**Visit note: take-out robot for leased moulding presses**

The customer leases injection moulding presses of about 800 t to moulders and wants to supply each with a top-entry take-out robot. It reaches into the open mould from above, takes the moulding and lays it down beside the press. We would build 120 a year. Units run three shifts in oil mist and plastic dust, under different crews, and move to another site every year or two.

**What it must do**
- Carry 15 kg, tool included.
- Travel 2500 mm along its beam, 850 mm along the press's axis and 1500 mm vertically, and turn the tool through 90 degrees.
- Keep the mould open no longer than 4 s, with a 300 mm pull off the core.
- Reach 800 mm below the platen's top with the tool's centre. Raised, leave 450 mm under that centre.
- Come with a first tool for flat-backed mouldings up to 2 kg.
- Change tools in under five minutes.

**What it must fit**
- Fixed platen: 700 x 400 mm free on top, eight M20 threads in two rows 260 mm apart, pitch 170 mm.
- Guard cage beside the press: roof frame level with the platen's top, slots for M8, may carry 5 kN.
- Hall crane: nothing higher than 2300 mm above the platen. The whole robot at most 700 kg.
- Their tools: four M8 screws on 76 x 60 mm.
- Supply: 200 V three-phase, 5.3 kW; air at 0.49 MPa.
- Press interface EUROMAP 67; stop circuit to ISO 13849-1, category 3. After an emergency stop the arm stays up and keeps its moulding.

**Cost:** no more than 18,000 euros to build.

**Our means:** a general machine builder's shop, with turning, welding, printing, sheet work, large and small milling, and painting. Suppliers cast, forge, extrude, mould and form plastics, cut gears and assemble electronics.

**Design reasoning**

**What four seconds ask of the arm**

The worst cycle has two full vertical strokes, two 300 mm pulls and about 0.5 s to grip. At 2.5 m/s and 8 m/s2, 1500 mm takes 1.5/2.5 + 2.5/8 = 0.91 s. A 300 mm pull at 5 m/s2 takes 0.49 s. Together that is 3.3 s.

I estimate 101 kg for the carriage with its cross frame, 35 kg for the arm's carriage, 34 kg for the arm and 15 kg for the load. So 185 kg runs along the beam and 84 kg across it.

**An arm under the crane**

A single-piece arm must still fill its guides when it is down. The upper guide block ends about 1220 mm above the platen, so such an arm would stand at 2720 mm when raised. That breaks the 2300 mm limit. Two stages of 750 mm each, the second driven at twice the first, stay at about 2050 mm, measured over the cable chain's arch.

The riser and beam put the raised tool's centre 545 mm above the platen and the lowered one 955 mm below it.

**A beam that ends over the cage**

The beam is a 250 x 150 x 9 mm hollow section. Under it a welded box of 8 mm plate deepens to 455 mm overall at the riser. An open section would twist under the arm's overhang.

Without a support at the free end, 1.8 kN at 2.25 m bends the tube alone by 1.3 mm, and it would swing after every stop. A tube frame on the cage's roof props it instead. It carries about 1.8 kN from the carriage and 1.0 kN from half the tube with its rails. With its own 0.2 kN, that puts 3.0 kN on the cage.

The arm at full reach hangs 1.04 m before the front rail. Its 824 N lifts the rear rail, 190 mm behind, with 4.5 kN, or 2.2 kN a block before the frame's own weight. Plain wheels would lift off, so I use size 25 profile rails with four blocks.

**Driving along the beam**

A rack would need over 2.5 m of cut teeth, and grease above the mouldings. A belt running round both ends would be twice as long, and softer. I clamp a 40 mm AT10 belt along the beam and let the motor ride, with the belt led over its pulley by two backing rollers.

A 1 kW servo gives 3.2 N m x 7 x 0.94 / 0.0398 m = 529 N, or 2.9 m/s2 for 185 kg. Twice that is allowed briefly. Full speed is 1.79 m/s.

**Reaching across the mould**

One cross beam with the arm on its side would be twisted by every movement. Two 100 x 60 x 6 mm tubes, with 330 mm between their centres, take the arm between them. At full reach 824 N at 1.06 m bends the pair by 0.34 mm.

Each tube has a size 20 rail. A 25 mm belt runs along the inner face of one tube. The 750 W servo gives 551 N, or 6.6 m/s2 for 84 kg.

**Raising 31 kg at twice the speed**

The second stage, wrist and load weigh 31 kg and count four times in inertia at the first stage: 18 + 4 x 31 = 142 kg. At 4 m/s2 there, that is 568 N. The weight felt is (18 + 2 x 31) x 9.81 = 785 N.

An air cylinder of 32 mm bore with a 12 mm rod takes 691 mm2 x 0.49 MPa = 339 N of it. That leaves 1014 N before rotor inertia. The 1.5 kW servo with a 10:1 gearbox gives about 1100 N rated and 2200 N at peak. Between ramps the cylinder cuts the motor's steady load from 785 to 446 N, which keeps it cool over three shifts.

A 50 mm belt raises the first stage. A 25 mm belt over an idler at each of its ends doubles the movement. If the doubling belt parts, lugs and buffers must end the second stage's fall. From the top that puts 31 x 9.81 x 0.75 = 228 J on one 20 mm pad, so pad, lugs and screws have still to be sized for it.

With the arm down, 15 kg at 5 m/s2 acts 2.04 m below the guides: 153 N m, or 0.83 kN on each of two blocks 185 mm apart. The arm's own mass adds to this, so the controller keeps sideways ramps to 5 m/s2 there.

**Turning and holding the tool**

The wrist needs two positions only, so an air cylinder does what a fourth servo would do at more cost and mass. Its 63 mm bore pushes with 1527 N on a 38 mm lever and holds the upright tool with 58 N m. With the load's centre 120 mm before the axis, 8 m/s2 asks 15 x 17.8 x 0.12 = 32 N m.

A ball lock, closed by a spring and opened by air, holds an adapter on two unequal dowels, so a tool goes on one way only. Tools without an adapter screw straight to four M8 threads. The dowels stand 10 mm proud, and fixed ones would ask two more holes of such a tool, so each has a thread in its end, by which a screw and a sleeve pull it out. On the first tool, four 34 mm cups at 0.06 MPa below atmosphere pull 218 N.

**What 120 a year can pay for**

- **Steel weldments** for beam, riser and cross frame need no casting patterns. Bars welded on under the rails are milled and tapped afterwards, so weld distortion does not reach the rails.
- **Arm stages** are extruded in 6063, because a simple die is repaid quickly. Rail seats, bays, slots and holes are then milled.
- **Plates of the moving carriages** are milled from 6061, which keeps moving mass down.
- **The housing** is two vacuum-formed ABS halves, 2.5 mm thick with 3 degrees of draft. Injection moulds of that size would not pay. Steel sleeves take the screws' clamping force.
- **Boxes, trays and covers** are laser-cut and folded. The four beam-end corners are printed in PA12.

Rails, belts, servos, gearboxes, cylinders and valves are bought.

**Stopping without dropping**

Stop buttons and guards act on a safety relay through two channels. The controller brakes at once; from full speed the traverse needs 1.79/5.7 = 0.31 s, and somewhat longer with the rotor's own inertia. After 0.5 s the relay drops safe torque off, two contactors, the lift's brake and the valves' coils.

The 8 N m brake holds about 2000 N at the first stage, against 785 N without balancing air. The valves have two solenoids each and stay as they stand, so vacuum, wrist and tool lock hold.

Three cable chains carry the lines. The crosswise one bends at 52 mm. That is about five diameters for the lift motor's 10 mm cable and less for the 12 mm air line, so both must be highly flexible types.

**Building it and moving it on**

The beam is lowered onto two guide dowels in the riser and bolted. Rails, electrical box, carriage and belt follow, then the cross frame, which is squared and dowelled. Both stages are joined on a bench, built into their carriage with the lift drive, and set on the cross rails. Wrist, tool, chains, cables and covers come last.

For service, each housing half comes off with two screws, and belts are tensioned by screws. The prop is bolted on, so it travels separately. Lifting points for the crane aren't in the model yet.

**Check against the brief**

- **15 kg:** met at the planned 8 m/s2. At the lift's limit of about 22 m/s2 the upright wrist needs 57 of its 58 N m, which is no real margin. So the controller holds every lift ramp to 8 m/s2, and its stops too: from 2.5 m/s they take 0.31 s, within the relay's 0.5 s. If the mains fail, the brake alone stops the arm: coming down at up to 2 x (2000 + 339 - 785) / 142 = 22 m/s2, and going up, where the weight helps it, at up to 2 x (2000 + 785 - 339) / 142 = 34 m/s2. Coming down, that again asks 57 N m, so the wrist needs a wider cylinder or a longer lever before release. Whether the wrist holds then is to be tested.
- **Strokes 850 and 1500 mm, turn 90 degrees:** met. A tie across the prop's front would keep a tool that is lowered beside the press short of full reach, so the prop has only a rear one. The cage's frame, to which both sides are bolted, keeps them apart in front, and must itself leave the tool room there.
- **Traverse 2500 mm:** met with mouldings up to 560 mm wide. The prop's long brace stands 305 mm outside the arm's axis at the end of the stroke, and half such a moulding takes 280 mm. With that side of the prop 260 mm further in, even a bare tool 260 mm wide would have to stop 100 mm short. Wider mouldings cost stroke, so the customer has still to name the widest. The cage's frame has to reach 2.58 m beyond the riser's foot.
- **Mould open 4 s:** 3.3 s by calculation; to be tested.
- **Reach 800 mm down, 450 mm clear:** met, 955 and 545 mm.
- **First tool, 2 kg:** 36 N at 8 m/s2 needs 71 N of suction at a friction of 0.5, against 218 N; grip to be tested.
- **Tool change in five minutes:** to be tested.
- **Platen threads:** met; eight 22 mm holes at 170 mm pitch, in rows 260 mm apart, and a foot of 600 x 350 mm on the free 700 x 400 mm.
- **Tool threads:** met, four M8 on 76 x 60 mm; before one of the customer's tools is used without an adapter, the two dowels are pulled out.
- **Cage 5 kN:** 3.0 kN standing load; shocks to be tested.
- **Height 2300 mm:** met, about 2050 mm.
- **Mass 700 kg:** estimated at 600 kg; to be weighed.
- **5.3 kW at 200 V:** met on rating; 15 A draws 5.2 kVA. Motors of 1.0 + 0.75 + 1.5 kW and 0.12 kW at 24 V make 3.4 kW before losses. At twice their torque the motors could give 6.5 kW, so the controller must be set to keep their peaks apart.
- **Air at 0.49 MPa:** met for the cylinders in normal running, where the wrist gives 58 N m for the 32 asked; a mains failure asks more, as said under 15 kg. What the ejector and the ball lock need is to be confirmed by their makers.
- **EUROMAP 67 and category 3:** designed in; to be validated.
- **Arm and moulding held after a stop:** missed if a belt parts or the air fails; met while both are sound. The brake acts through the belts, so a parted lift belt lets the arm down onto its buffers. A spring-closed clamp between the stages must close as soon as the brake has stopped the arm; rated well above 785 N, it holds the arm if any one belt parts. If the air fails, pilot-operated check valves at the wrist's cylinder and a check valve in the vacuum line must hold tool and moulding; how long is to be tested. A vent valve on the cups' side, shut without current, must then free the moulding when it is laid down.
- **Three shifts in oil mist and dust:** not shown. The electrical box's fan blows in unfiltered hall air; it needs a filter or closed cooling. The lives of rails, belts and cables are to be worked out.
- **18,000 euros:** not costed; to be done before release. Weldments, formed housings, the air-driven wrist and bought drives serve it.

**Open points**

The model that follows has neither of these changes yet.

- **Holding up its release, the stage clamp:** its place between the stages, its force in oil mist and the air line that opens it are to be worked out, and so is a short delay in its closing. If the mains fail while the arm comes down, even 785 N more than the brake's would stop it at 2 x (2000 + 785 + 339 - 785) / 142 = 33 m/s2, and ask 15 x 42.8 x 0.12 = 77 N m of the wrist's 58.
- **Holding up its release, the check and vent valves:** their places and pilot lines are to be worked out, and an output for the vent valve, since the four valves' eight coils take all eight outputs on the carriage.

design.py (build123d, millimetres) builds the pieces and their assembly, and ends with product, the parts list, where each made piece names the folder of its shop programs. Part 1 of 6:

FILE: design.py
"""Top-entry take-out robot for an injection moulding press: traverse 2500, crosswise 850, telescopic lift 1500, wrist flip 90 degrees, 15 kg."""
import functools
import itertools
import math
from collections import defaultdict
from contextlib import contextmanager

from build123d import *


X, Y, Z = Vector(1, 0, 0), Vector(0, 1, 0), Vector(0, 0, 1)
CUT = Mode.SUBTRACT
STEEL, SHEET, TURNED, ALUMINIUM, EXTRUDED = "mild steel S235", "steel DC01", "free-cutting steel 11SMnPb30", "aluminium 6061-T6", "aluminium 6063-T6"

# ---- Screws, guides, belts and bearings
PITCH = {3: 0.5, 4: 0.7, 5: 0.8, 6: 1.0, 8: 1.25, 10: 1.5, 12: 1.75, 16: 2.0}
CLEAR = {3: 3.4, 4: 4.5, 5: 5.5, 6: 6.6, 8: 9, 10: 11, 12: 13.5, 16: 17.5, 20: 22}
SINK = {4: 8, 5: 10, 6: 11, 8: 15}
CAP_HEAD = {3: (5.5, 2.5), 4: (7, 3), 5: (8.5, 4), 6: (10, 5), 8: (13, 6), 16: (24, 14)}  # diameter, key
BUTTON_HEAD = {3: (5.7, 1.65, 2), 4: (7.6, 2.2, 2.5), 5: (9.5, 2.75, 3), 6: (10.5, 3.3, 4), 8: (14, 4.4, 5)}  # diameter, height, key
RAIL_PITCH = 60
GUIDE = {25: dict(wide=23, high=18, seat=10, screw=6, top=33, under=7, block=(84, 48), holes=(35, 35)),
         20: dict(wide=20, high=17.5, seat=9, screw=5, top=30, under=4.6, block=(77.5, 44), holes=(36, 32))}
BEARING = {6001: (12, 28, 8), 6002: (15, 32, 9), 6005: (25, 47, 12)}
SEAT_PRESS, JOURNAL_PRESS = 0.02, 0.01  # seats N7, journals k5
BELT_PITCH, BELT_BACK, BELT_TOOTH, BELT_PLAY = 10, 2, 2.5, 0.4  # AT10
TOOTH_TIP, TOOTH_ROOT, TOOTH_GAP = 5, 7.3, 7.5
TIP_RADIUS = {18: 27.7, 25: 38.85}  # of the pulleys, by teeth
NARROW_BELT, TRAVERSE_BELT, LIFT_BELT = 25, 40, 50
ROLLER_R, ROLLER_L, IDLER_R, IDLER_L, RING = 42, 54, 30, 29, 3  # a belt with fine cords may be bent backward round 80
KEYWAY = {20: (6, 3.5, 2.5), 25: (8, 4, 3)}  # DIN 6885, by shaft: width, depth in the shaft, height above it
CLAMP_HOLES = [(a, b) for a in (-19, 19) for b in (-20, 20)]  # across and along a narrow belt
CLAMP_W, CLAMP_L, CLAMP_T = 49, 60, 5
CLINCH, CLINCH_H = {4: (5.4, 7.9), 5: (6.4, 8.7)}, 2  # self-clinching nuts: hole and body
INSERT_D, INSERT_L = 6, 10  # heat-set inserts M5
EDGE_BREAK = 0.3  # on the cut edges of pieces that are too large to tumble
BUFFER_D, BUFFER_L, SHORT_BUFFER_L, PAD_D, PAD_L = 35, 70, 35, 20, 20
CHAIN_W, CHAIN_H, CHAIN_PITCH, CHAIN_WALL, CHAIN_FOOT, CHAIN_SCREWS = 56, 26, 36, 1.5, 40, (-16, 16)

RESERVE = 5  # from each end of a working stroke to its buffer
TRAVERSE, CROSSWISE, LIFT = [(start - RESERVE, end + RESERVE) for start, end in ((-300, 2200), (-360, 490), (0, 750))]
FLIP = (-29, 61)

# ---- Beam, riser and prop: x along the beam, the platen's top at z = 0
BEAM_TOP, BEAM_BOTTOM, BEAM_HALF, BEAM_WALL, BEAM_R, TIP, ROOT = 875, 725, 125, 9, 15, -2990, 290
WEB_HALF, WEB_T, KEEL_TIP, KEEL_TIP_Z, KNEE_X, KNEE_Z, HEEL_X, FOOT_Z, FOOT_T = 100, 8, -1875, 635, -345, 510, 220, 420, 20
DIAPHRAGMS = {"root": (-80, 440), "middle": (-800, 559), "outer": (-1350, 604)}  # place and lower edge
POST, POST_XS, BASE_T = 150, (-222, 62), 25
FOOT_BOLTS = [(x, y) for x in (-321, -80, 178) for y in (-68, 68)]
FOOT_DOWELS, FOOT_DOWEL_PLAY = [(-100, 0), (185, 0)], 0.4  # they guide the beam down onto the riser
PLATEN_BOLTS = [(x, y) for x in (-335, -165, 5, 175) for y in (-130, 130)]  # M20 into the fixed platen
NOSE, NOSE_HALF, NOSE_R, CHEEK_T = 40, 88, 35, 3
CORNER_SCREWS, CORNER_SCREW_Y = (14, 34), 99  # from below, at these distances from the beam's end
RAIL_Y, RAIL_FROM, RAIL_L, PADS_IN_LINE = 95, -2880, 3060, 3
RAIL_PADS = {25: dict(wide=32, thick=10, seat=7, shoulder=6), 20: dict(wide=30, thick=6, seat=4, shoulder=7)}  # flat bars under the rails, by the rail's size
STOP_Y, STOP_L, STOP_W, STOP_H, STOP_BUFFER_Y, STOP_BUFFER_Z = -70, 45, 90, 47, -55, 22
STOP_SCREWS, STOP_DOWELS = [(-10, y) for y in (-33, 0, 33)], [(-33, s * (STOP_BUFFER_Y - STOP_Y)) for s in (-1, 1)]
BELT_Z, BELT_ENDS = 883, (-2820, 120)  # underside of the belt's back; its two ends
ANCHOR_TEETH, ANCHOR_SCREWS, ANCHOR_LOCKS = 8, [(x, y) for x in (20, 60) for y in (-31, 31)], [(-28, -28), (-28, 28)]
TENSION_X, TENSION_SCREWS = -85, (-24, 24)  # from each end of the belt
SHELVES = {"Short shelf": (190, (-62.5, 62.5), (-1410, -1640)), "Chain shelf": (490, (-187.5, -62.5, 62.5, 187.5), (-2045, -2605))}  # length, screws, places
SHELF_OUT, SHELF_SCREW_Z = 283, 777
SPARE_THREADS = {782: (-2770, -2200, -1680, -1560, -1455, -930, -790, -650, -510, -370), 822: (-2800, -1600, -1180, -1095, -890)}  # in the front face, for the build of the other hand
DOGS, DOG_T, DOG_LEG, DOG_SCREW_DOWN = {"home": (-140, 150, 837, (-10, 10)), "release": (-1375, 220, 824, (-84, -62))}, 3, 22, 13  # place, length, top, screws
MAGNET_AT, MAGNET_H, MAGNET_SCREWS = (-90, 140), 8, [(-10, 0), (10, 0)]  # on the release dog, below the home switch's reach
PROP_XS, PROP_REAR, PROP_FRONT, PROP_W, PROP_H, PROP_POST, GUSSET_T = (-2940, -1900), 45, -1240, 40, 30, 80, 8
BRACES = {"long": (680, 30), "short": (205, 45)}  # height on the post, slope
PROP_BOLTS = [(-5, -58), (38, -45), (78, -62)]
AIR_XS, AIR_PLATE_Z, AIR_PORT_Z = (168, -17), 662, 590
AIR_PLATE_SCREWS, AIR_UNIT_SCREWS = [(-24, 26), (24, 26)], [(-27, -2), (27, -2)]
BAR_FROM, BAR_TO, BAR_Z, BAR_SCREWS = -640, -135, 483, (-160, -300)

# ---- Electrical box on the rear of the beam
BOX_X0, BOX_X1, BOX_Z0, BOX_Z1, BOX_FRONT, BOX_T = -947, -172, 552, 816, 222, 2
BOX_FLOOR, WASHER_T = BEAM_HALF + BOX_T, 3
BOX = Pos(0, WASHER_T, -25)  # it stands off the beam, clear of the screws in its floor
BOX_ON_TUBE, BOX_ON_WEB = [(-900, 795), (-220, 795)], [(-570, 575), (-215, 575)]
LID_SCREWS = [(x, z) for x in (BOX_X0 + 14, BOX_X1 - 14) for z in (BOX_Z0 + 30, BOX_Z1 - 13)]
MODULES = {"Servo amplifier": (100, 140, 70, [(-865, 676), (-755, 676), (-645, 676)]), "Motion controller": (110, 80, 35, [(-510, 745)]),
           "Braking resistor": (150, 24, 20, [(-750, 782)]), "Power supply": (85, 100, 55, [(-398, 738)]), "Line filter": (85, 55, 45, [(-390, 615)]),
           "Safety relay": (45, 100, 68, [(-326, 738)]), "Breaker": (54, 80, 68, [(-268, 738)]), "Contactor": (45, 70, 68, [(-312, 622), (-258, 622)])}  # wide, high, deep, places
BOARD_AT, BOARD_W, BOARD_H, BOARD_T, BOARD_LIFT = (-515, 635), 120, 90, 1.6, 10
BOARD_HOLES = [(x, y) for x in (-55, 55) for y in (-40, 40)]
BOARD_PLUGS = {"supply": (-43, 38), "safety": (-4, 38), "contactors": (-44, 24), "amplifiers": (39, 38), "controller": (33, 24), "press": (22, -25), "pendant": (0, -38), "door": (39, -38)}
GLAND_XS, GLAND_Y, GLAND_CABLES = (-605, -648, -692, -735), 190, (11, 9, 7, 6)  # mains, press interface, pendant, cage door
FAN_AT, FAN, FAN_SCREWS = (175, 640), 60, [(a, b) for a in (-25, 25) for b in (-25, 25)]
HOOD_SCREWS = [(FAN_AT[0] + a, FAN_AT[1] + 46) for a in (-25, 25)]
OUTLET_AT, OUTLET_D, INLET_AT, INLET_D = (180, 768), 50, (190, 778), 30

# ---- Traverse carriage: origin above the beam's centre line, at its plate's top
CARRIAGE = Pos(-2300, 0, 935)
PLATE_HALF, PLATE_FRONT, PLATE_REAR, PLATE_T = 245, -125, 340, 20
TRAVERSE_BLOCKS = [(x, y) for y in (-RAIL_Y, RAIL_Y) for x in (-195, 195)]
STRIKER_X, STRIKER_L, STRIKER_W, STRIKER_H, STRIKER_SCREWS, STRIKER_DOWEL = 265, 100, 25, 35, (-33, -87), -70  # its face; holes from there
BRACKET_Y, BRACKET_T, BRACKET_SCREWS, TRAVERSE_AXIS_Z, TRAVERSE_SPAN = 34, 16, [(-98, 42), (98, 42)], 55, 64
ROLLER_BAR_Y, ROLLER_BAR_T, ROLLER_BAR_FOOT, ROLLER_BAR_TOP, ROLLER_BAR_SCREWS = -46, 20, 14, 3, [(-98, -36), (98, -36)]
BELT_BACK_Z = BELT_Z + BELT_BACK - CARRIAGE.position.Z
GEAR_L, GEAR_PILOT, GEAR_PCD, PILOT_DEEP, GEAR_BORE, SHAFT_D = 90, 60, 70, 3.5, 36, 20
GEAR_SCREWS = [(GEAR_PCD / 2 * math.cos(math.radians(a)), GEAR_PCD / 2 * math.sin(math.radians(a))) for a in (45, 135, 225, 315)]
DRIVES = {"Traverse": dict(flange=100, pilot=95, pcd=115, screw=8, long=160, ratio=7, stand=27, seat=34),
          "Crosswise": dict(flange=80, pilot=70, pcd=90, screw=5, long=135, ratio=7, stand=24, seat=21),
          "Lift": dict(flange=90, pilot=80, pcd=100, screw=6, long=186, ratio=10, stand=15, seat=34)}  # stand: to the pulley; seat: in it
TUBE_X, TUBE_W, TUBE_H, TUBE_WALL, TUBE_R, TUBE_FRONT, TUBE_REAR = 165, 60, 100, 6, 9, -1273, 165
TUBE_IN = TUBE_X - TUBE_W / 2
LUG_W, LUG_T, LUG_FROM, LUG_SCREWS, LUG_DOWEL_Y = 25, 15, -70, (-48, 48, 148), 0
LUG_XS = [s * (TUBE_X + k * (TUBE_W + LUG_W) / 2) for s in (-1, 1) for k in (-1, 1)]
TIP_T, TIP_H, TIP_BUFFERS, TIP_THREADS = 12, 105, [(-85, 58), (85, 58)], (-100, 100)
CROSS_RAIL_FROM, CROSS_RAIL_L = -1195, 1090
CROSS_DRIVE_Y, CROSS_IDLER_Y, CROSS_BELT_Z, NOTCH_X, NOTCH_HALF, NOTCH_Z = 112, -1231, 72.5, 170, 35, 42
MOUNT_T, MOUNT_SCREWS = 12, [(182, CROSS_DRIVE_Y - 44), (182, CROSS_DRIVE_Y + 46), (152, CROSS_DRIVE_Y - 50), (152, CROSS_DRIVE_Y + 46)]
HOLDER_T, JACK_X, JACK_L, HOLDER_SCREWS = 22, 159, 20, [(180, CROSS_IDLER_Y + y) for y in (-21, 0, 21)]
STUD_D, STUD_COLLAR, STUD_PRESS, STUD_PLAY = 20, 28, 0.04, 0.01
REAR_STOP_W, REAR_STOP_T, REAR_STOP_H = 50, 25, 60
CROSS_DOG_Z, CROSS_DOG_REACH, CROSS_DOG_SCREW_ZS = 115, 70, (132, 148)
TRAY_T, TRAY_REAR, TRAY_OUT, TRAY_SCREW_X, TRAY_SCREW_YS = 2, -130, {-1: 262, 1: 322}, 177, (-1120, -900, -760, -560, -220)
FOOT_YS, FOOT_W, FOOT_L, FOOT_H = (-1205, -655), 80, 70, 15
SEAM_Y, SEAM_GAP, HOUSING_FRONT, HOUSING_REAR, HOUSING_WALL, HOUSING_DRAFT, HOUSING_R, HOUSING_HEM = 188, 1, -35, 380, 2.5, 3, 40, -17
HOUSING = [(-298, -62, 75), (298, -62, 75), (298, 115, 60), (262, 368, 65), (-262, 368, 65), (-298, 115, 60)]
PANEL, PANEL_DEEP = [(-236, -4, 24), (236, -4, 24), (236, 112, 30), (208, 308, 18), (-208, 308, 18), (-236, 112, 30)], 7
HOUSING_SCREW_YS, HOUSING_SCREW_Z, STAY_SCREWS = (170, 206), 59, [(237, 172), (237, 204)]
SLEEVE_D, SLEEVE_L = 7, 4  # compression limiters M5: the housing's screws clamp these, and not the plastic
WINDOWS, WINDOW_SILL, WINDOW_TOP, REVEAL_DEEP, REVEAL_DRAFT, REVEAL_R = [(86, 178), (-208, -136)], 19, 126, 25, 8, 4.5
REMOTE_AT, REMOTE_SCREWS = (112, 212), [(-41, 0), (41, 0)]
VALVES_AT, VALVE_SCREWS, EJECTOR_AT, EJECTOR_SCREWS = (132, 290), [(-60, 0), (60, 0)], (-205, 255), [(0, -45), (0, 45)]
BLIND_SCREWS, CHAIN_ARM_SCREWS, SWITCH_SCREWS = [(-200, 325), (-144, 325)], [(-225, 160), (-80, 160)], [(55, 180), (95, 180)]
CABLE_WINDOW = (-155, -100, 193, 256)
TRAVERSE_CHAIN = dict(r=69, fixed=1232, moving=212, inside=(False, False))
TRAVERSE_CHAIN_AT = Vector(-2732, 225, 809)
CROSS_CHAIN = dict(r=52, fixed=200, moving=345, inside=(False, True))
CROSS_CHAIN_AT = Vector(272, -1007, 65)
TIE_YS = [-200 - 75 * k for k in range(8)]

# ---- Crosswise carriage and arm: origin on the first stage's axis, at the underside of the deck
ARM = Pos(-2315, -642, 1065)
ARM_IN_CARRIAGE = ARM.position - CARRIAGE.position
CROSS_BLOCKS = [(s * TUBE_X - ARM_IN_CARRIAGE.X, y) for s in (-1, 1) for y in (-6, 104)]
DECK_T, DECK_LEFT, DECK_RIGHT, DECK_REAR, WALL_REAR, WALL_FRONT = 20, -175, 228, 150, -46, -66
GUSSET_XS, GUSSET_WALL_ZS, GUSSET_DECK_YS, DECK_DOWELS = (-118, 128), (50, 130), (-20, 60), [(-116, 10), (126, 10)]
STAGE_HALF, STAGE_DEEP, STAGE_FROM, STAGE_TO, HEAD_H = 62, 22, -130, 925, 16
SHOULDER, SEAT_STOCK = 2.5, 0.5  # beside each guide's seat; what is milled off an extruded one
IDLER_SET, IDLER_BAY, IDLER_PIN_DEEP = 36, (15, 54), 56  # each idler's axis from its end of the stage; the bay that it stands in
STAGE_PORTS = [(x, y) for x in (-42, -4) for y in (-11.5, 11.5)]
LIFT_BELT_X, LIFT_BELT_Y, DOUBLING_X = -23, -34, 32.5
GRIP_ZS, GRIP_L, GRIP_T, GRIP_TRAVEL = (875, -85), 60, 4, 4  # the inner ends of the upper and the lower grip
GRIP_SCREWS, GRIP_LOCKS = [(x, z) for x in (-32, 32) for z in (11, 54)], [(-32, 36), (32, 36)]
TONGUE_W, TONGUE_ZS, TONGUE_SLOT_DEEP, DRAW_Y = 16, (10, 34), 7, -11.5
CAP_SCREWS, CAP_SIDE_SCREWS, CAP_T, CAP_FRONT = [(-23, 0), (15, 0)], [(-17, STAGE_TO + HEAD_H / 2), (-17, 890)], 1.5, -44
ARM_RAIL_L, FIRST_BLOCKS, SECOND_BLOCKS, SECOND_RAIL_Y = STAGE_TO - STAGE_FROM, (-70, 115), (-73, 112), 92
GUIDE_WALL_X, GUIDE_WALL_T, GUIDE_WALL_ZS = STAGE_HALF + GUIDE[20]["top"], 18, (-100, 145)
GUIDE_WALL_SCREWS, GUIDE_WALL_DOWELS = (-72, -10, 55, 120), (-41, 88)
LIFT_AXIS_Y, LIFT_SHAFT_Z, LIFT_MOTOR_Z, CHEEK_XS, SIDE_T, SIDE_FRONT, SIDE_BOTTOM, SIDE_TOP = -125, 25, 230, (-105, 11), 15, -180, -20, 308
LIFT_SPAN, WALL_BOTTOM, WALL_TOP, BACK_SCREW_Z, LIFT_SHAFT_D, LIFT_SEAT = 70, -90, 170, 297, BEARING[6005][0], 37
SLIDE_T, SLIDE_HALF, SLIDE_ZS, SLIDE_TRAVEL = 12, 51, (146, 302), (-14, 3)  # lowered to slip the transfer belt on, jacked up to tension it
SLIDE_LOCKS, JACK_BLOCK_ZS, JACK_BLOCK_SCREWS, SLIDE_JACK_L = [(s * y, z) for y, z in ((20, 160), (40, 278)) for s in (-1, 1)], (112, 128), (-13, 13), 40
SIDE_SCREW_ZS, SIDE_DOWEL_ZS, COVER_SCREW_Y, COVER_RIGHT, COVER_R, COVER_T = (8, 70, 135), (38, 112), -160, 93, 24, 1.5
ROLLER_Y, PIN_WASHER, ROLLER_PIN_D, ROLLER_PIN_PLAY = LIFT_BELT_Y - ROLLER_R, 4, 11.98, 0.5  # play: between each clip and its cheek
FRONT_CLAMP_Z, REAR_CLAMP_Z, PULLER_Z, CLAMP_BLOCK_L, REAR_CLAMP_SCREWS = -20, 815, 736, 70, [(6, 788), (6, 842)]
CLAMP_GAP, SPACER_SCREWS = -WALL_REAR - IDLER_R - BELT_PLAY - BELT_BACK, [(5, 22), (5, 4)]  # across the belt, and downward
GUARD_SCREWS = [(-61, -56), (15, -56)]
CROSS_CLAMP_YS, CROSS_CLAMP_X, CROSS_CLAMP_SCREWS = (146, 206), 120.3, [(114, 106), (114, 132)]
BALANCER_AT, BALANCER_STROKE, BALANCER_NOSE, BALANCER_PORT_Z, PAD_AT = (-84, 15), 790, 26, 33, (-84, -24)
ROD_END_Z, ROD_BRACKET_ZS, ROD_BRACKET_SCREWS = -34, (-124, -75), [(13.5, -103), (13.5, -116)]
STOP_LUG, STOP_LUG_H, STOP_LUG_Y, STOP_LUG_SCREWS = 35, 50, -13.5, (10, 40)
LUG_ZS = {"lower": LIFT[0] - SHORT_BUFFER_L - STOP_LUG_H, "upper": DECK_T + SHORT_BUFFER_L + LIFT[1]}
SECOND_HALF, SECOND_FRONT, SECOND_REAR, SECOND_FROM, SECOND_TO = 50, 46.5, 110.5, -175, 922
SECOND_RAIL_FROM = SECOND_TO - ARM_RAIL_L
CATCH_Y, CATCH_Z, CATCH_T, CATCH_W, CATCH_L, CATCH_SCREWS = 57.5, -45, 25, 20, 70, (-17, 17)  # the lug on the block carrier, between the two on the second stage
CATCH_ZS = (CATCH_Z - CATCH_L - PAD_L + LIFT[0], CATCH_Z + CATCH_L + PAD_L + LIFT[1])
ARM_DOG_Z, ARM_DOG_T, ARM_DOG_SCREWS, ARM_BRACKET_SCREWS = 75, 4, [(x, z) for x in (-30, 30) for z in (-13, 13)], [(-12, 10), (12, 10)]
SECOND_PORTS = [(x, y) for x in (-30, 30) for y in (56.5, 100.5)]
CARRIER_ZS, CARRIER_FACE, CARRIER_SCREWS, CARRIER_DOWELS = (-105, 145), 44.5, [(x, z) for x in (-42, -12) for z in (-85, 20, 125)], [(-44, -32), (-44, 72)]
DUCT_SCREW_Y, DUCT_SCREW_ZS, CHAIN_BLOCK_SCREWS = 100, (-140, 140, 420, 700), [(97, 860), (97, 905)]
LIFT_CHAIN = dict(r=77.5, fixed=785, moving=50, inside=(True, False))
LIFT_CHAIN_AT = Vector(166.5, 68, 890)
JUNCTION_FLOOR, JUNCTION_RIGHT, JUNCTION_FRONT, JUNCTION_REAR, JUNCTION_TOP = -26, 333, -22, 122, 108
JUNCTION_SCREW_YS, TERMINAL_SCREWS, JUNCTION_WINDOW = (8, 105), [(311, 45), (311, 105)], (18, 100, 24, 54)

# ---- Wrist and tool; the tool's origin is on the flip axis, and it faces -y when upright
PIVOT, CYLINDER_PIVOT, CRANK = Vector(0, 82, -450), Vector(0, 84, -228), Vector(0, 43, -27)
TOOL = ARM * Pos(PIVOT) * Rot(-FLIP[0], 0, 0)
WRIST_IN, WRIST_T, WRIST_FRONT, WRIST_REAR, WRIST_TOP = 41, 12, 48, 125, -183
WRIST_SCREWS, WRIST_COVER_ZS, THROTTLES = [(72, -194), (114, -194)], (-215, -385), [(69, -265), (69, -330)]
WRIST_LAP, WRIST_DOWELS, WRIST_DOWEL_OUT = 32, [(y, z - 12) for y, z in WRIST_SCREWS], 6  # blind dowels set both sides' bearings in line
SHAFT_PRESS, FLIP_ARM_X, FLIP_ARM_T, FLIP_FACE, FLIP_ARM_SCREWS = 0.05, 26, 12, -50, (12, -18)
TOOL_MID, TOOL_SCREWS = -70, [(x, z) for x in (-38, 38) for z in (-42, -102)]  # tool face 100 x 140, four M8
CHUCK_Z, LOCK_RING_D, FLIP_PLATE_T, ADAPTER_T = -70, 38, 12, 12
CHUCK_SCREWS, LOCK_RING_SCREWS = [[(a, b) for a in (-half, half) for b in (-half, half)] for half in (19, 10)]
TOOL_DOWELS, DOWEL_PLAY, PULL_THREAD = {8: (-41, CHUCK_Z), 6: (41, CHUCK_Z)}, 0.05, {8: 5, 6: 4}  # unequal, so that a tool goes on one way only
TOOL_PLATE_Y, BAR, CROSS_BAR_ZS, CROSS_BAR_L, LONG_BAR_XS, LONG_BAR_TOP, LONG_BAR_L = FLIP_FACE - FLIP_PLATE_T - ADAPTER_T, 20, (20, -160), 252, (-72, 72), 150, 370
BAR_SCREW_XS, MANIFOLD_Z = (-98, 98), -30
HOLDERS = [("Short", -72, 64, -45), ("Short", 72, 62, -130), ("Long", 72, -65, -130), ("Long", -72, -188, -18)]  # on the long bars: x, z, angle
HOLDER_L, STEM_L, ELBOW_TURNS = {"Short": 45, "Long": 85}, 58, (45, -20, 110, -18)


# ---- Features
def on_x(x, pairs):
    return [Vector(x, y, z) for y, z in pairs]


def on_y(y, pairs):
    return [Vector(x, y, z) for x, z in pairs]


def on_z(z, pairs):
    return [Vector(x, y, z) for x, y in pairs]


def aim(at, way, across=None):
    """A place at `at` with its z along `way` and its x along `across`."""
    return Location(Plane(Vector(at), x_dir=across, z_dir=way))


def slab(x0, x1, y0, y1, z0, z1, mode=Mode.ADD):
    with Locations(((x0 + x1) / 2, (y0 + y1) / 2, (z0 + z1) / 2)):
        Box(abs(x1 - x0), abs(y1 - y0), abs(z1 - z0), mode=mode)


def rods(points, way, d, length, mode=Mode.ADD):
    with Locations(*[aim(p, way) for p in points]):
        Cylinder(d / 2, length, align=(Align.CENTER, Align.CENTER, Align.MIN), mode=mode)


def holes(points, way, d, depth):
    rods(points, way, d, depth, CUT)


def sunk(points, way, m, depth, sink):
    """Clearance holes for M m, counterbored for a cap screw's head."""
    holes(points, way, CLEAR[m], depth)
    holes(points, way, SINK[m], sink)


def tapped(points, way, m, depth):
    """Blind threads; the tap drill goes three pitches deeper."""
    holes(points, way, m, depth)
    holes(points, way, round(m - PITCH[m] + 0.01, 1), depth + 3 * PITCH[m])


def seat(point, way, d, depth, press=SEAT_PRESS):
    """A bearing's or a spigot's seat, with a lead-in."""
    d -= press
    holes([point], way, d, depth)
    with Locations(aim(point, way)):
        Cone(d / 2 + 0.5, d / 2, 0.5, align=(Align.CENTER, Align.CENTER, Align.MIN), mode=CUT)


def reamed(points, way, d, depth):
    """Holes H7 for dowels m6."""
    for point in points:
        seat(point, way, d, depth, 0)


def outline(corners, plane=Plane.XY):
    """A sketch through corners (u, v) or (u, v, radius)."""
    with BuildSketch(plane) as sketch:
        turn = sum(a[0] * b[1] - b[0] * a[1] for a, b in zip(corners, corners[1:] + corners[:1]))
        Polygon(*[c[:2] for c in corners[:: 1 if turn > 0 else -1]], align=None)
        for corner in corners:
            if len(corner) > 2 and corner[2]:
                fillet(sketch.vertices().sort_by_distance((*corner[:2], 0))[0], corner[2])
    return sketch.sketch


def rounded(u0, u1, v0, v1, r=0):
    return [(u0, v0, r), (u1, v0, r), (u1, v1, r), (u0, v1, r)]


def slot(u, v, length, wide):
    """A slot along u."""
    return rounded(u - length / 2, u + length / 2, v - wide / 2, v + wide / 2, wide / 2 - 0.2)


def tooth_gaps(start, count, belt):
    """Pockets for a belt's teeth, across u and spaced along v."""
    return [rounded(-belt / 2 - 2.5, belt / 2 + 2.5, v - TOOTH_GAP / 2, v + TOOTH_GAP / 2, 2.2) for k in range(count) for v in [start + (k + 0.5) * BELT_PITCH]]


def swapped(corners):
    return [(c[1], c[0], *c[2:]) for c in corners]


def prism(axis, start, end, corners, mode=Mode.ADD):
    """An outline in (y, z), (x, z) or (x, y), extruded along x, y or z."""
    plane, way = {"x": (Plane.YZ.offset(start), X), "y": (Plane.XZ.offset(-start), Y), "z": (Plane.XY.offset(start), Z)}[axis]
    extrude(outline(corners, plane), amount=abs(end - start), dir=way * math.copysign(1, end - start), mode=mode)


def beside(path, t, closed=False):
    """The corners of a path, moved t to its left."""
    points, moved = [Vector(*p[:2]) for p in path], []
    for k, p in enumerate(points):
        legs = [(points[j % len(points)] - points[j - 1]).normalized() for j in (k, k + 1) if closed or 0 < j < len(points)]
        normals = [Z.cross(leg) for leg in legs]
        q = p + (normals[0] + normals[-1]) * (t / (1 + normals[0].dot(normals[-1])))
        moved.append((q.X, q.Y, legs[0].cross(legs[-1]).Z))
    return moved


def folded(axis, start, end, path, t, r):
    """Bent sheet: one face follows the path, the metal lies to its left, r is the inside radius."""
    other = beside(path, t)
    near = [(*p, 0 if abs(o[2]) < 1e-9 else r + t * (o[2] > 0)) for p, o in zip(path, other)]
    far = [(*o[:2], 0 if abs(o[2]) < 1e-9 else r + t * (o[2] < 0)) for o in other]
    prism(axis, start, end, near + far[::-1])


def hollow(axis, start, end, u0, u1, v0, v1, wall, r):
    """A rectangular hollow section."""
    prism(axis, start, end, rounded(u0, u1, v0, v1, r))
    prism(axis, start, end, rounded(u0 + wall, u1 - wall, v0 + wall, v1 - wall, r - wall), CUT)


def pan(x0, x1, y0, y1, high, t, place):
    """A sheet with four walls folded up round its floor, the corners closed to 0.4."""
    edge = 2 * t + 0.4
    with BuildPart() as part:
        folded("y", y0 + edge, y1 - edge, [(x0, high), (x0, 0), (x1, 0), (x1, high)], t, t)
        folded("x", x0 + edge, x1 - edge, [(y0, high), (y0, 0), (y1, 0), (y1, high)], t, t)
        for x in (x0, x1 - t):
            slab(x, x + t, y0 + t + 0.4, y1 - t - 0.4, edge + t, high)
        for y in (y0, y1 - t):
            slab(x0 + t + 0.4, x1 - t - 0.4, y, y + t, edge + t, high)
    return place * part.part


def deburred(blank, t):
    """The blank with its outline, windows and large holes broken on both faces, by hand before the coat."""
    with BuildPart() as part:
        add(blank)
        cut = part.faces().filter_by(lambda face: face.area < t * face.outer_wire().length / 2)
        rims, sharp = [wire for face in part.faces() if face not in cut for wire in face.wires() if wire.length > 50], cut.edges()
        chamfer([edge for wire in rims for edge in wire.edges() if edge in sharp], EDGE_BREAK)
    return part.part


def turned(profile):
    """A profile of (radius, z), revolved about z."""
    revolve(outline(profile, Plane.XZ), Axis.Z)


def sleeve(outer, bore, length, edge=0.0):
    """A turned ring on z = 0, with its edges broken."""
    a, b = bore / 2, outer / 2
    with BuildPart() as part:
        turned([(a, 0), (b - edge, 0), (b, edge), (b, length - edge), (b - edge, length), (a, length)] if edge else rounded(a, b, 0, length))
    return part.part


def clipped_pin(d, clip):
    """A plain pin along z, with the groove for a clip so far from its middle at each end."""
    half = [(0, clip + 4), (5.4, clip + 4), (d / 2, clip + 3.4), (d / 2, clip + 1.25), (5, clip + 1.25), (5, clip), (d / 2, clip)]
    with BuildPart() as part:
        turned(mirrored(half))
    return part.part


def hexagon(across, z0, z1, mode=Mode.ADD):
    prism("z", z0, z1, [(across / math.sqrt(3) * math.cos(k * math.pi / 3), across / math.sqrt(3) * math.sin(k * math.pi / 3)) for k in range(6)], mode)


def rail_holes(start, length):
    count = int((length - 30) // RAIL_PITCH) + 1
    return [start + (length - (count - 1) * RAIL_PITCH) / 2 + k * RAIL_PITCH for k in range(count)]


def block_holes(size, a, b):
    """The four screws of a guide block at a along its rail and b across."""
    along, across = GUIDE[size]["holes"]
    return [(a + i * along / 2, b + k * across / 2) for i in (-1, 1) for k in (-1, 1)]


def motor_holes(drive):
    half = DRIVES[drive]["pcd"] / 2 / math.sqrt(2)
    return [(a, b) for a in (-half, half) for b in (-half, half)]


def around(centre, pairs):
    return [(centre[0] + a, centre[1] + b) for a, b in pairs]


def module_holes(name):
    return [(0, s * (MODULES[name][1] / 2 + 6)) for s in (-1, 1)] if name != "Braking resistor" else [(s * (MODULES[name][0] / 2 + 6), 0) for s in (-1, 1)]


def chain_holes(chain, end):
    """The two screws in a cable chain's foot, on the face that bears; end 0 is fixed, end 1 moves."""
    z = (2 * end - 1) * (chain["r"] + CHAIN_H / 2 * (-1 if chain["inside"][end] else 1))
    return [Vector(chain[("fixed", "moving")[end]] + CHAIN_FOOT - 14, y, z) for y in CHAIN_SCREWS]


def placed(place, points):
    return [(place * Pos(p)).position for p in points]


def behind_box(pairs):
    return [(p.X, p.Z) for p in placed(BOX, on_y(0, pairs))]


def beam_ends():
    """Both ends of the beam at its top, with x pointing inward."""
    return [Pos(TIP, 0, BEAM_TOP), Pos(ROOT, 0, BEAM_TOP) * Rot(0, 0, 180)]


STOPS = [Pos(CARRIAGE.position.X + at + s * (STRIKER_X + BUFFER_L), STOP_Y, BEAM_TOP) * Rot(0, 0, 90 + 90 * s) for s, at in zip((-1, 1), TRAVERSE)]
STRIKERS = [Pos(s * STRIKER_X, STOP_BUFFER_Y, -PLATE_T) * Rot(0, 0, 90 - 90 * s) for s in (-1, 1)]
ANCHORS = [Pos(BELT_ENDS[0], 0, BEAM_TOP), Pos(BELT_ENDS[1], 0, BEAM_TOP) * Rot(0, 0, 180)]
PROP_HEADS = [Pos(PROP_XS[0], 0, BEAM_BOTTOM - GUSSET_T / 2), Pos(PROP_XS[1], 0, BEAM_BOTTOM - GUSSET_T / 2) * Rot(0, 180, 0)]
CHAIN_PLACES = {"Traverse": Pos(TRAVERSE_CHAIN_AT), "Crosswise": aim(CROSS_CHAIN_AT, Z, Y), "Lift": aim(LIFT_CHAIN_AT, -X, -Z)}
HEADS = [Pos(0, 0, STAGE_TO), Pos(0, 0, STAGE_FROM) * Rot(180, 0, 0)]
GRIPS = [Pos(LIFT_BELT_X, 0, GRIP_ZS[0]), Pos(LIFT_BELT_X, 0, GRIP_ZS[1]) * Rot(0, 180, 0)]


# ---- Riser, beam and prop
def riser_base_blank():
    with BuildPart() as part:  # platen foot 600 x 350
        prism("z", 0, BASE_T, rounded(-380, 220, -175, 175, 15))
        holes(on_z(BASE_T, PLATEN_BOLTS), -Z, CLEAR[20], BASE_T)
    return part.part


def make_riser_base():
    return deburred(riser_base_blank(), BASE_T)


def make_riser_post():
    with BuildPart() as part:
        hollow("z", 0, FOOT_Z - FOOT_T - BASE_T, -POST / 2, POST / 2, -POST / 2, POST / 2, BEAM_WALL, BEAM_R)
    return part.part


def riser_flange_blank():
    with BuildPart() as part:
        prism("z", FOOT_Z - FOOT_T, FOOT_Z, rounded(KNEE_X, HEEL_X, -WEB_HALF, WEB_HALF, 3))
        holes(on_z(FOOT_Z, FOOT_BOLTS), -Z, CLEAR[16], FOOT_T)
        reamed(on_z(FOOT_Z, FOOT_DOWELS), -Z, 10, FOOT_T)
        holes(on_z(FOOT_Z, [(x, 0) for x in POST_XS]), -Z, 40, FOOT_T)  # vents of the posts
    return part.part


def make_riser_flange():
    return deburred(riser_flange_blank(), FOOT_T)


def beam_threads():
    """The beam tube's threads by face and size."""
    top6 = [(p.X, p.Y) for a in ANCHORS for p in placed(a, on_z(0, ANCHOR_LOCKS))] + [(p.X, p.Y) for a in ANCHORS for p in placed(a, [(TENSION_X, y, 0) for y in TENSION_SCREWS])]
    top8 = [(p.X, p.Y) for s in STOPS for p in placed(s, on_z(0, STOP_SCREWS))]
    front6 = [(x, z) for z, xs in SPARE_THREADS.items() for x in xs]
    rear5 = [(x + dx, top - DOG_SCREW_DOWN) for x, _, top, dxs in DOGS.values() for dx in dxs]
    rear6 = behind_box(BOX_ON_TUBE) + [(x + dx, SHELF_SCREW_Z) for _, dxs, xs in SHELVES.values() for x in xs for dx in dxs]
    under8 = [(p.X, p.Y) for h in PROP_HEADS for p in placed(h, on_z(0, PROP_BOLTS))]
    return [(on_z(BEAM_TOP, top6), -Z, 6), (on_z(BEAM_TOP, top8), -Z, 8), (on_y(-BEAM_HALF, front6), Y, 6), (on_y(BEAM_HALF, rear5), -Y, 5), (on_y(BEAM_HALF, rear6), -Y, 6), (on_z(BEAM_BOTTOM, under8), Z, 8)]


def corner_screws(side):
    return [Vector(x, side * CORNER_SCREW_Y, BEAM_BOTTOM - BEAM_TOP) for x in CORNER_SCREWS]


def make_beam_tube():
    with BuildPart() as part:
        hollow("x", TIP, ROOT, -BEAM_HALF, BEAM_HALF, BEAM_BOTTOM, BEAM_TOP, BEAM_WALL, BEAM_R)
        for points, way, m in beam_threads():
            holes(points, way, m, BEAM_WALL)
        reamed([p for s in STOPS for p in placed(s, on_z(0, STOP_DOWELS))], -Z, 10, BEAM_WALL)
        holes(on_z(BEAM_BOTTOM, [(x, y) for x in (TIP + 18, TIP + 160) for y in (-55, 55)]), Z, 9, BEAM_WALL)  # drains, on both sides of the prop's head
        holes([p for end in beam_ends() for side in (-1, 1) for p in placed(end, corner_screws(side))], Z, CLEAR[5], BEAM_WALL)
    return part.part


def rail_seat(size, length):
    """What is milled off a pad, in plan: it leaves the rail's seat, and a shoulder that lines the rail up."""
    return rounded(-20, length + 20, -RAIL_PADS[size]["wide"], GUIDE[size]["wide"] / 2, 9)


def rail_pad(size, length):
    pad, half = RAIL_PADS[size], GUIDE[size]["wide"] / 2
    with BuildPart() as part:  # milled and tapped after welding
        slab(0, length, half + pad["shoulder"] - pad["wide"], half + pad["shoulder"], 0, pad["thick"])
        prism("z", pad["seat"], pad["thick"], rail_seat(size, length), CUT)
        holes([(x, 0, 0) for x in rail_holes(0, length)], Z, GUIDE[size]["screw"], pad["seat"])
    return part.part


def make_rail_pad():
    """Each M6 has 1 d of thread, which strips at 19 kN; a rear block lifts with 3.7 kN. The tap's run-out into the tube is left undrawn."""
    return rail_pad(25, RAIL_L / PADS_IN_LINE)  # the beam is moved along the gantry machine's table pad by pad, and picked up on the last seat


KEEL = [(KEEL_TIP, BEAM_BOTTOM), (KEEL_TIP, KEEL_TIP_Z), (KNEE_X, KNEE_Z), (KNEE_X, FOOT_Z)]
KEEL_R = 16


def web(outward):
    """The edges of its outer face are broken by hand; the inner ones are welded."""
    with BuildPart() as part:
        prism("y", 0, WEB_T, [KEEL[0], (*KEEL[1], KEEL_R + WEB_T), (*KEEL[2], KEEL_R), KEEL[3], (HEEL_X, FOOT_Z), (HEEL_X, BEAM_BOTTOM)])
        chamfer(part.faces().sort_by(Axis((0, 0, 0), outward))[-1].edges(), EDGE_BREAK)
    return part.part


def make_front_web():
    return web(-Y)


def make_rear_web():
    with BuildPart() as part:
        add(web(Y))
        holes(on_y(WEB_T, behind_box(BOX_ON_WEB) + [p for x in AIR_XS for p in around((x, AIR_PLATE_Z), AIR_PLATE_SCREWS)]), -Y, 6, WEB_T)
        holes(on_y(WEB_T, [(x, BAR_Z) for x in BAR_SCREWS]), -Y, 8, WEB_T)
    return part.part


def make_keel_plate():
    with BuildPart() as part:
        folded("y", WEB_T - WEB_HALF, WEB_HALF - WEB_T, KEEL, WEB_T, KEEL_R)
    return part.part


def make_heel_plate():
    with BuildPart() as part:
        slab(HEEL_X - WEB_T, HEEL_X, WEB_T - WEB_HALF, WEB_HALF - WEB_T, FOOT_Z, BEAM_BOTTOM)
    return part.part


def make_beam_foot():
    with BuildPart() as part:
        slab(KNEE_X + WEB_T, HEEL_X - WEB_T, WEB_T - WEB_HALF, WEB_HALF - WEB_T, FOOT_Z, FOOT_Z + FOOT_T)
        holes(on_z(FOOT_Z, FOOT_BOLTS), Z, 16, FOOT_T)
        holes(on_z(FOOT_Z, FOOT_DOWELS), Z, 10 + FOOT_DOWEL_PLAY, FOOT_T)
        holes(on_z(FOOT_Z, [(x, 0) for x in POST_XS]), Z, 40, FOOT_T)
    return part.part


def diaphragm(which):
    x, low = DIAPHRAGMS[which]
    with BuildPart() as part:
        slab(x + 20, x + 20 + WEB_T, WEB_T - WEB_HALF, WEB_HALF - WEB_T, low, BEAM_BOTTOM)
        holes([(x + 20, 0, (low + BEAM_BOTTOM) / 2)], X, 60, WEB_T)
    return part.part


def make_root_diaphragm():
    return diaphragm("root")


def make_middle_diaphragm():
    return diaphragm("middle")


def make_outer_diaphragm():
    return diaphragm("outer")


def make_beam_nose():
    low = BEAM_BOTTOM - BEAM_TOP
    with BuildPart() as part:
        folded("y", -NOSE_HALF, NOSE_HALF, [(0, 0), (-NOSE, 0), (-NOSE, low), (0, low)], 3, NOSE_R - 3)
    return part.part


def corner_cap(side):
    """The blue corner of the beam's end: it carries the nose round to the side, where it runs out in a slanted tongue."""
    low, out, inner = BEAM_BOTTOM - BEAM_TOP, side * (BEAM_HALF + CHEEK_T), side * (NOSE_HALF + 0.3)
    with BuildPart() as part:
        prism("y", inner, out, [(-0.3, 0), (-NOSE, 0, NOSE_R), (-NOSE, low, NOSE_R), (-0.3, low)])
        fillet([e for e in part.edges() if abs(e.center().Y - out) < 0.01 and e.center().X < -4], 12)
        prism("y", inner, out - side * 5, [(0, -5), (5 - NOSE, -5, NOSE_R - 5), (5 - NOSE, low + 5, NOSE_R - 5), (0, low + 5)], CUT)
        prism("y", side * BEAM_HALF, out, [(-0.3, -4), (165, -4), (165, -7), (32, low + 4), (-0.3, low + 4)])
        floor = low + BEAM_WALL
        prism("z", floor, floor + 18, [(-18, side * 90), (44, side * 90, 3), (44, side * 109, 3), (-0.3, side * 109), (-0.3, side * 124), (-18, side * 124)])  # its lug lies in the tube
        holes([p + Z * BEAM_WALL for p in corner_screws(side)], Z, INSERT_D, INSERT_L + 4)
    return part.part


def make_left_corner_cap():
    return corner_cap(1)


def make_right_corner_cap():
    return corner_cap(-1)


def make_prop_side():
    with BuildPart() as part:
        hollow("y", PROP_FRONT, PROP_REAR, -PROP_W / 2, PROP_W / 2, 0, PROP_H, 2, 4)
        holes(on_z(PROP_H, [(0, y) for y in (-350, -700, -1000)]), -Z, CLEAR[8], PROP_H)  # for the cage's slot nuts
    return part.part


def make_prop_tie():
    with BuildPart() as part:
        hollow("x", PROP_XS[0] + PROP_W / 2, PROP_XS[1] - PROP_W / 2, -PROP_W / 2, PROP_W / 2, 0, PROP_H, 2, 4)
    return part.part


def make_prop_post():
    with BuildPart() as part:
        hollow("z", PROP_H, BEAM_BOTTOM - GUSSET_T, -PROP_W / 2, PROP_W / 2, PROP_REAR - PROP_POST, PROP_REAR, 3, 5)
    return part.part


def make_prop_head():
    with BuildPart() as part:
        prism("z", -GUSSET_T / 2, GUSSET_T / 2, [(-24, -76, 3), (95, -76, 3), (95, -52, 3), (24, 62, 3), (-24, 62, 3)])
        holes(on_z(GUSSET_T / 2, PROP_BOLTS), -Z, CLEAR[8], GUSSET_T)
        holes([(0, 5, GUSSET_T / 2)], -Z, 11, GUSSET_T)  # vent
    return part.part


def brace_length(which):
    """Along the tube's axis, from the post to the side tube."""
    high, slope = BRACES[which][0], math.radians(BRACES[which][1])
    return (high - PROP_H - PROP_W / 2 / math.cos(slope)) / math.sin(slope)


def brace_place(which, x):
    high, slope = BRACES[which]
    return Pos(x, PROP_REAR - PROP_POST, high - PROP_W / 2 / math.cos(math.radians(slope))) * Rot(slope, 0, 0)


def brace(which):
    length, slope, half = brace_length(which), math.radians(BRACES[which][1]), PROP_W / 2
    top, foot = half * math.tan(slope), half / math.tan(slope)
    with BuildPart() as part:
        hollow("y", -length - foot, top, -half, half, -half, half, 2, 4)
        prism("x", -half, half, [(top, half), (-top, -half), (foot - length, -half), (-length - foot, half)], Mode.INTERSECT)
    return part.part


def make_long_brace():
    return brace("long")


def make_short_brace():
    return brace("short")


# ---- Fittings on the beam
def make_stop_block():
    with BuildPart() as part:  # either end takes it: the buffer stands behind the rail, and two dowels take the blow
        slab(-STOP_L, 0, -STOP_W / 2, STOP_W / 2, 0, STOP_H)
        holes(on_z(STOP_H, STOP_SCREWS), -Z, CLEAR[8], STOP_H)
        reamed(on_z(0, STOP_DOWELS), Z, 10, 26)
        tapped([(0, y, STOP_BUFFER_Z) for _, y in STOP_DOWELS], -X, 8, 16)
    return part.part


ANCHOR_CHANNEL = rounded(-4, 100, -TRAVERSE_BELT / 2 - 0.1, TRAVERSE_BELT / 2 + 0.1, 3.5)
ANCHOR_GAPS = [swapped(gap) for gap in tooth_gaps(0, ANCHOR_TEETH, TRAVERSE_BELT)]


def make_belt_anchor():
    top = BELT_Z - BEAM_TOP
    with BuildPart() as part:
        prism("z", 0, 20, rounded(-50, ANCHOR_TEETH * BELT_PITCH, -40, 40, 3))
        slab(-2, ANCHOR_TEETH * BELT_PITCH, -40, 40, top + BELT_BACK, 20, CUT)
        prism("z", top, 20, ANCHOR_CHANNEL, CUT)
        for gap in ANCHOR_GAPS:
            prism("z", top - BELT_TOOTH - 0.1, top + BELT_BACK, gap, CUT)
        for x, y in ANCHOR_LOCKS:
            prism("z", 0, 20, slot(x, y, 24, 7), CUT)
        holes(on_z(0, ANCHOR_SCREWS), Z, 6, top + BELT_BACK)
        tapped([(-50, 0, 10)], X, 8, 32)
    return part.part


def make_anchor_plate():
    with BuildPart() as part:
        prism("z", 0, 8, rounded(0, ANCHOR_TEETH * BELT_PITCH, -40, 40, 3))
        holes(on_z(8, ANCHOR_SCREWS), -Z, CLEAR[6], 8)
    return part.part


def make_tension_block():
    with BuildPart() as part:
        slab(-10, 10, -36, 36, 0, 20)
        holes([(0, y, 20) for y in TENSION_SCREWS], -Z, CLEAR[6], 20)
        holes([(-10, 0, 10)], X, CLEAR[8], 20)
    return part.part


SHELF_FLOOR = TRAVERSE_CHAIN_AT.Z - TRAVERSE_CHAIN["r"] - CHAIN_H / 2
SHELF_CHAIN_HOLES = [(p.X - SHELVES["Short shelf"][2][0], p.Y) for p in placed(CHAIN_PLACES["Traverse"], chain_holes(TRAVERSE_CHAIN, 0))]


def shelf(length, xs):
    folded("x", -length / 2, length / 2, [(BEAM_HALF, SHELF_SCREW_Z + 14), (BEAM_HALF, SHELF_FLOOR - 2.5), (SHELF_OUT, SHELF_FLOOR - 2.5), (SHELF_OUT, SHELF_FLOOR + 15)], 2.5, 2.5)
    holes(on_y(BEAM_HALF, [(x, SHELF_SCREW_Z) for x in xs]), Y, CLEAR[6], 2.5)


def make_short_shelf():
    with BuildPart() as part:
        shelf(*SHELVES["Short shelf"][:2])
        holes(on_z(SHELF_FLOOR, SHELF_CHAIN_HOLES), -Z, CLEAR[5], 2.5)
    return part.part


def chain_shelf_blank():
    with BuildPart() as part:
        shelf(*SHELVES["Chain shelf"][:2])
    return part.part


def make_chain_shelf():
    return deburred(chain_shelf_blank(), 2.5)

def dog(which):
    _, length, top, _ = DOGS[which]
    folded("x", -length / 2, length / 2, [(BEAM_HALF + DOG_LEG, top), (BEAM_HALF, top), (BEAM_HALF, top - DOG_LEG)], DOG_T, 2)


def make_home_dog():
    *_, top, xs = DOGS["home"]
    with BuildPart() as part:
        dog("home")
        holes([(x, BEAM_HALF, top - DOG_SCREW_DOWN) for x in xs], Y, CLEAR[5], DOG_T)
    return part.part


def make_release_dog():
    _, length, top, _ = DOGS["release"]
    with BuildPart() as part:
        dog("release")
        prism("y", BEAM_HALF, BEAM_HALF + DOG_T, slot(0, top - DOG_SCREW_DOWN, length - 40, CLEAR[5]), CUT)
        holes(on_z(top, around(MAGNET_AT, MAGNET_SCREWS)), -Z, 3, DOG_T)
    return part.part


def make_air_plate():
    with BuildPart() as part:
        prism("y", 0, 6, rounded(-37, 37, -37, 37, 3))
        holes(on_y(6, AIR_PLATE_SCREWS), -Y, CLEAR[6], 6)
        holes(on_y(6, AIR_UNIT_SCREWS), -Y, 5, 6)
    return part.part


def conduit_bar_blank():
    with BuildPart() as part:
        prism("y", 0, 6, rounded(BAR_FROM, BAR_TO, -16, 16, 3))
        holes(on_y(6, [(x, 0) for x in BAR_SCREWS]), -Y, CLEAR[8], 6)
        holes(on_y(6, [(x, 0) for x in (-420, -500, -580)]), -Y, CLEAR[6], 6)  # for the ties of the press's conduits
    return part.part


def make_conduit_bar():
    return deburred(conduit_bar_blank(), 6)


# ---- Electrical box
BOARD_PLACE = BOX * aim((BOARD_AT[0], BOX_FLOOR + BOARD_LIFT, BOARD_AT[1]), Y, -X)
BOX_THREADS = [p for name, m in MODULES.items() for at in m[3] for p in around(at, module_holes(name))] + LID_SCREWS + around(BOARD_AT, BOARD_HOLES)
EARTHS, LUG_SHEET, LOCK_T = [(-220, 700), (-220, 730)], 0.8, 0.5  # for the supply's earth, and for the lead to the beam


def box_blank():
    with BuildPart() as part:
        add(pan(-BOX_X1, -BOX_X0, BOX_Z0, BOX_Z1, BOX_FRONT - BEAM_HALF, BOX_T, aim((0, BEAM_HALF, 0), Y, -X)))
        holes(on_y(BEAM_HALF, BOX_ON_TUBE + BOX_ON_WEB), Y, CLEAR[6], BOX_T)
        holes(on_y(BEAM_HALF, BOX_THREADS + EARTHS), Y, CLINCH[4][0], BOX_T)
        holes(on_z(BOX_Z0, [(x, GLAND_Y) for x in GLAND_XS]), Z, 20.5, BOX_T)
        holes(on_x(BOX_X0, [OUTLET_AT]), X, OUTLET_D, BOX_T)
        holes(on_x(BOX_X1, [INLET_AT]), -X, INLET_D, BOX_T)
        holes(on_x(BOX_X1, [FAN_AT]), -X, FAN - 6, BOX_T)
        holes(on_x(BOX_X1, around(FAN_AT, FAN_SCREWS) + HOOD_SCREWS), -X, CLINCH[4][0], BOX_T)
        for k in range(6):  # air outlets
            prism("x", BOX_X0, BOX_X0 + BOX_T, slot(FAN_AT[0], 610 + 14 * k, 56, 6), CUT)
    return part.part


def make_box():
    return deburred(box_blank(), BOX_T)


def box_lid_blank():
    with BuildPart() as part:
        add(pan(BOX_X0 - 2, BOX_X1 + 2, BOX_Z0 - 2, BOX_Z1 + 2, 13, 1.5, aim((0, BOX_FRONT + 4, 0), -Y, X)))
        holes(on_y(BOX_FRONT + 4, LID_SCREWS), -Y, CLEAR[4], 1.5)
    return part.part


def make_box_lid():
    return deburred(box_lid_blank(), 1.5)


def make_fan_hood():
    y, z = FAN_AT
    with BuildPart() as part:
        folded("x", BOX_X1 + 3.5, BOX_X1 + 42, [(y + 38, z - 26), (y + 38, z + 33), (y - 38, z + 33), (y - 38, z - 26)], 1.5, 1.5)
        prism("y", y - 40, y + 40, [(BOX_X1 + 42, z + 27), (BOX_X1 + 8, z - 26), (BOX_X1 + 42, z - 26)], CUT)
        folded("y", y - 33, y + 33, [(BOX_X1, z + 54), (BOX_X1, z + 31.5), (BOX_X1 + 10, z + 31.5)], 1.5, 1.5)
        holes(on_x(BOX_X1, HOOD_SCREWS), X, CLEAR[4], 1.5)
    return part.part


def make_box_spacer():
    return sleeve(16, CLEAR[6], BEAM_HALF - WEB_HALF + WASHER_T, 0.5)


def make_interlock_board():
    with BuildPart() as part:
        prism("z", 0, BOARD_T, rounded(-BOARD_W / 2, BOARD_W / 2, -BOARD_H / 2, BOARD_H / 2))
        holes(on_z(0, BOARD_HOLES), Z, 4.3, BOARD_T)
    return part.part


# ---- Rollers and idlers, on two sealed bearings each
def wheel_bore(length, number=6001):
    """Two bearing seats with their lead-ins and shoulders, from the top down."""
    _, outside, wide = BEARING[number]
    bore = (outside - SEAT_PRESS) / 2
    half = [(bore + 0.5, 0), (bore, 0.5), (bore, wide), (outside / 2 - 1.5, wide)]
    return [(r, length - z) for r, z in half] + half[::-1]


def make_roller():
    r = ROLLER_R
    with BuildPart() as part:
        turned([(r - 1, 0), (r, 1), (r, ROLLER_L - 1), (r - 1, ROLLER_L)] + wheel_bore(ROLLER_L))
    return part.part


def idler(r, number):
    lip = 1.5
    with BuildPart() as part:
        turned([(r + 3, 0), (r + 3, lip), (r, lip), (r, IDLER_L - lip), (r + 3, IDLER_L - lip), (r + 3, IDLER_L)] + wheel_bore(IDLER_L, number))
    return part.part


def make_idler():
    return idler(IDLER_R, 6001)


def make_crosswise_idler():
    return idler(TIP_RADIUS[18], 6002)


def make_spacer_ring():
    return sleeve(16.5, 12.2, RING)


def make_roller_sleeve():
    return sleeve(16.5, 12.2, ROLLER_L - 2 * BEARING[6001][2])


def make_idler_sleeve():
    return sleeve(16.5, 12.2, IDLER_L - 2 * BEARING[6001][2])


def make_crosswise_idler_sleeve():
    return sleeve(20, 15.2, IDLER_L - 2 * BEARING[6002][2])


def make_end_washer():
    return sleeve(32, CLEAR[6], WASHER_T)


CLAMP_GAPS = tooth_gaps(-CLAMP_L / 2, CLAMP_L // BELT_PITCH, NARROW_BELT)


def make_clamp_plate():
    with BuildPart() as part:
        prism("z", 0, CLAMP_T, rounded(-CLAMP_W / 2, CLAMP_W / 2, -CLAMP_L / 2, CLAMP_L / 2, 2))
        for gap in CLAMP_GAPS:
            prism("z", 0, BELT_TOOTH + 0.1, gap, CUT)
        holes(on_z(0, CLAMP_HOLES), Z, 4, CLAMP_T)
    return part.part


# ---- Traverse carriage
def make_carriage_plate():
    opening = [(88, -58, 3), (88, -26, 3), (109, -26, 3), (109, BRACKET_Y, 3), (88, BRACKET_Y, 3), (88, BRACKET_Y + BRACKET_T + 3, 3)]
    with BuildPart() as part:
        prism("z", -PLATE_T, 0, rounded(-PLATE_HALF, PLATE_HALF, PLATE_FRONT, PLATE_REAR, 5))
        prism("z", -PLATE_T, 0, opening + [(-x, y, r) for x, y, r in opening[::-1]], CUT)
        prism("z", -PLATE_T, 0, rounded(*CABLE_WINDOW, 10), CUT)
        prism("z", -PLATE_T, 0, rounded(-45, 45, 215, 315, 15), CUT)  # air for the motor
        sunk(on_z(0, [p for x, y in TRAVERSE_BLOCKS for p in block_holes(25, x, y)]), -Z, 6, PLATE_T, 7)
        holes(on_z(0, BRACKET_SCREWS), -Z, CLEAR[8], PLATE_T)
        holes(on_z(0, [(x, y) for x in LUG_XS for y in LUG_SCREWS] + ROLLER_BAR_SCREWS), -Z, 8, PLATE_T)
        holes([p for s in STRIKERS for p in placed(s, [(x, 0, 0) for x in STRIKER_SCREWS])], Z, 8, PLATE_T)
        reamed([p for s in STRIKERS for p in placed(s, [(STRIKER_DOWEL, 0, 0)])], Z, 10, PLATE_T)
        reamed([(x, LUG_DOWEL_Y, 0) for x in LUG_XS], -Z, 8, PLATE_T)
        small = [(s * x, y) for s in (-1, 1) for x, y in STAY_SCREWS] + around(VALVES_AT, VALVE_SCREWS) + around(EJECTOR_AT, EJECTOR_SCREWS) + BLIND_SCREWS
        holes(on_z(0, around(REMOTE_AT, REMOTE_SCREWS)), -Z, 4, PLATE_T)
        holes(on_z(0, small + CHAIN_ARM_SCREWS + SWITCH_SCREWS), -Z, 5, PLATE_T)
    return part.part


def make_striker():
    with BuildPart() as part:  # hangs under the plate beside a guide block, and meets the buffer with its whole face
        slab(-STRIKER_L, 0, -STRIKER_W / 2, STRIKER_W / 2, -STRIKER_H, 0)
        sunk([(x, 0, -STRIKER_H) for x in STRIKER_SCREWS], Z, 8, STRIKER_H, 9)
        reamed([(STRIKER_DOWEL, 0, 0)], -Z, 10, 20)
    return part.part


TRAVERSE_ROLLERS = [(s * TRAVERSE_SPAN, BELT_BACK_Z + ROLLER_R) for s in (-1, 1)]
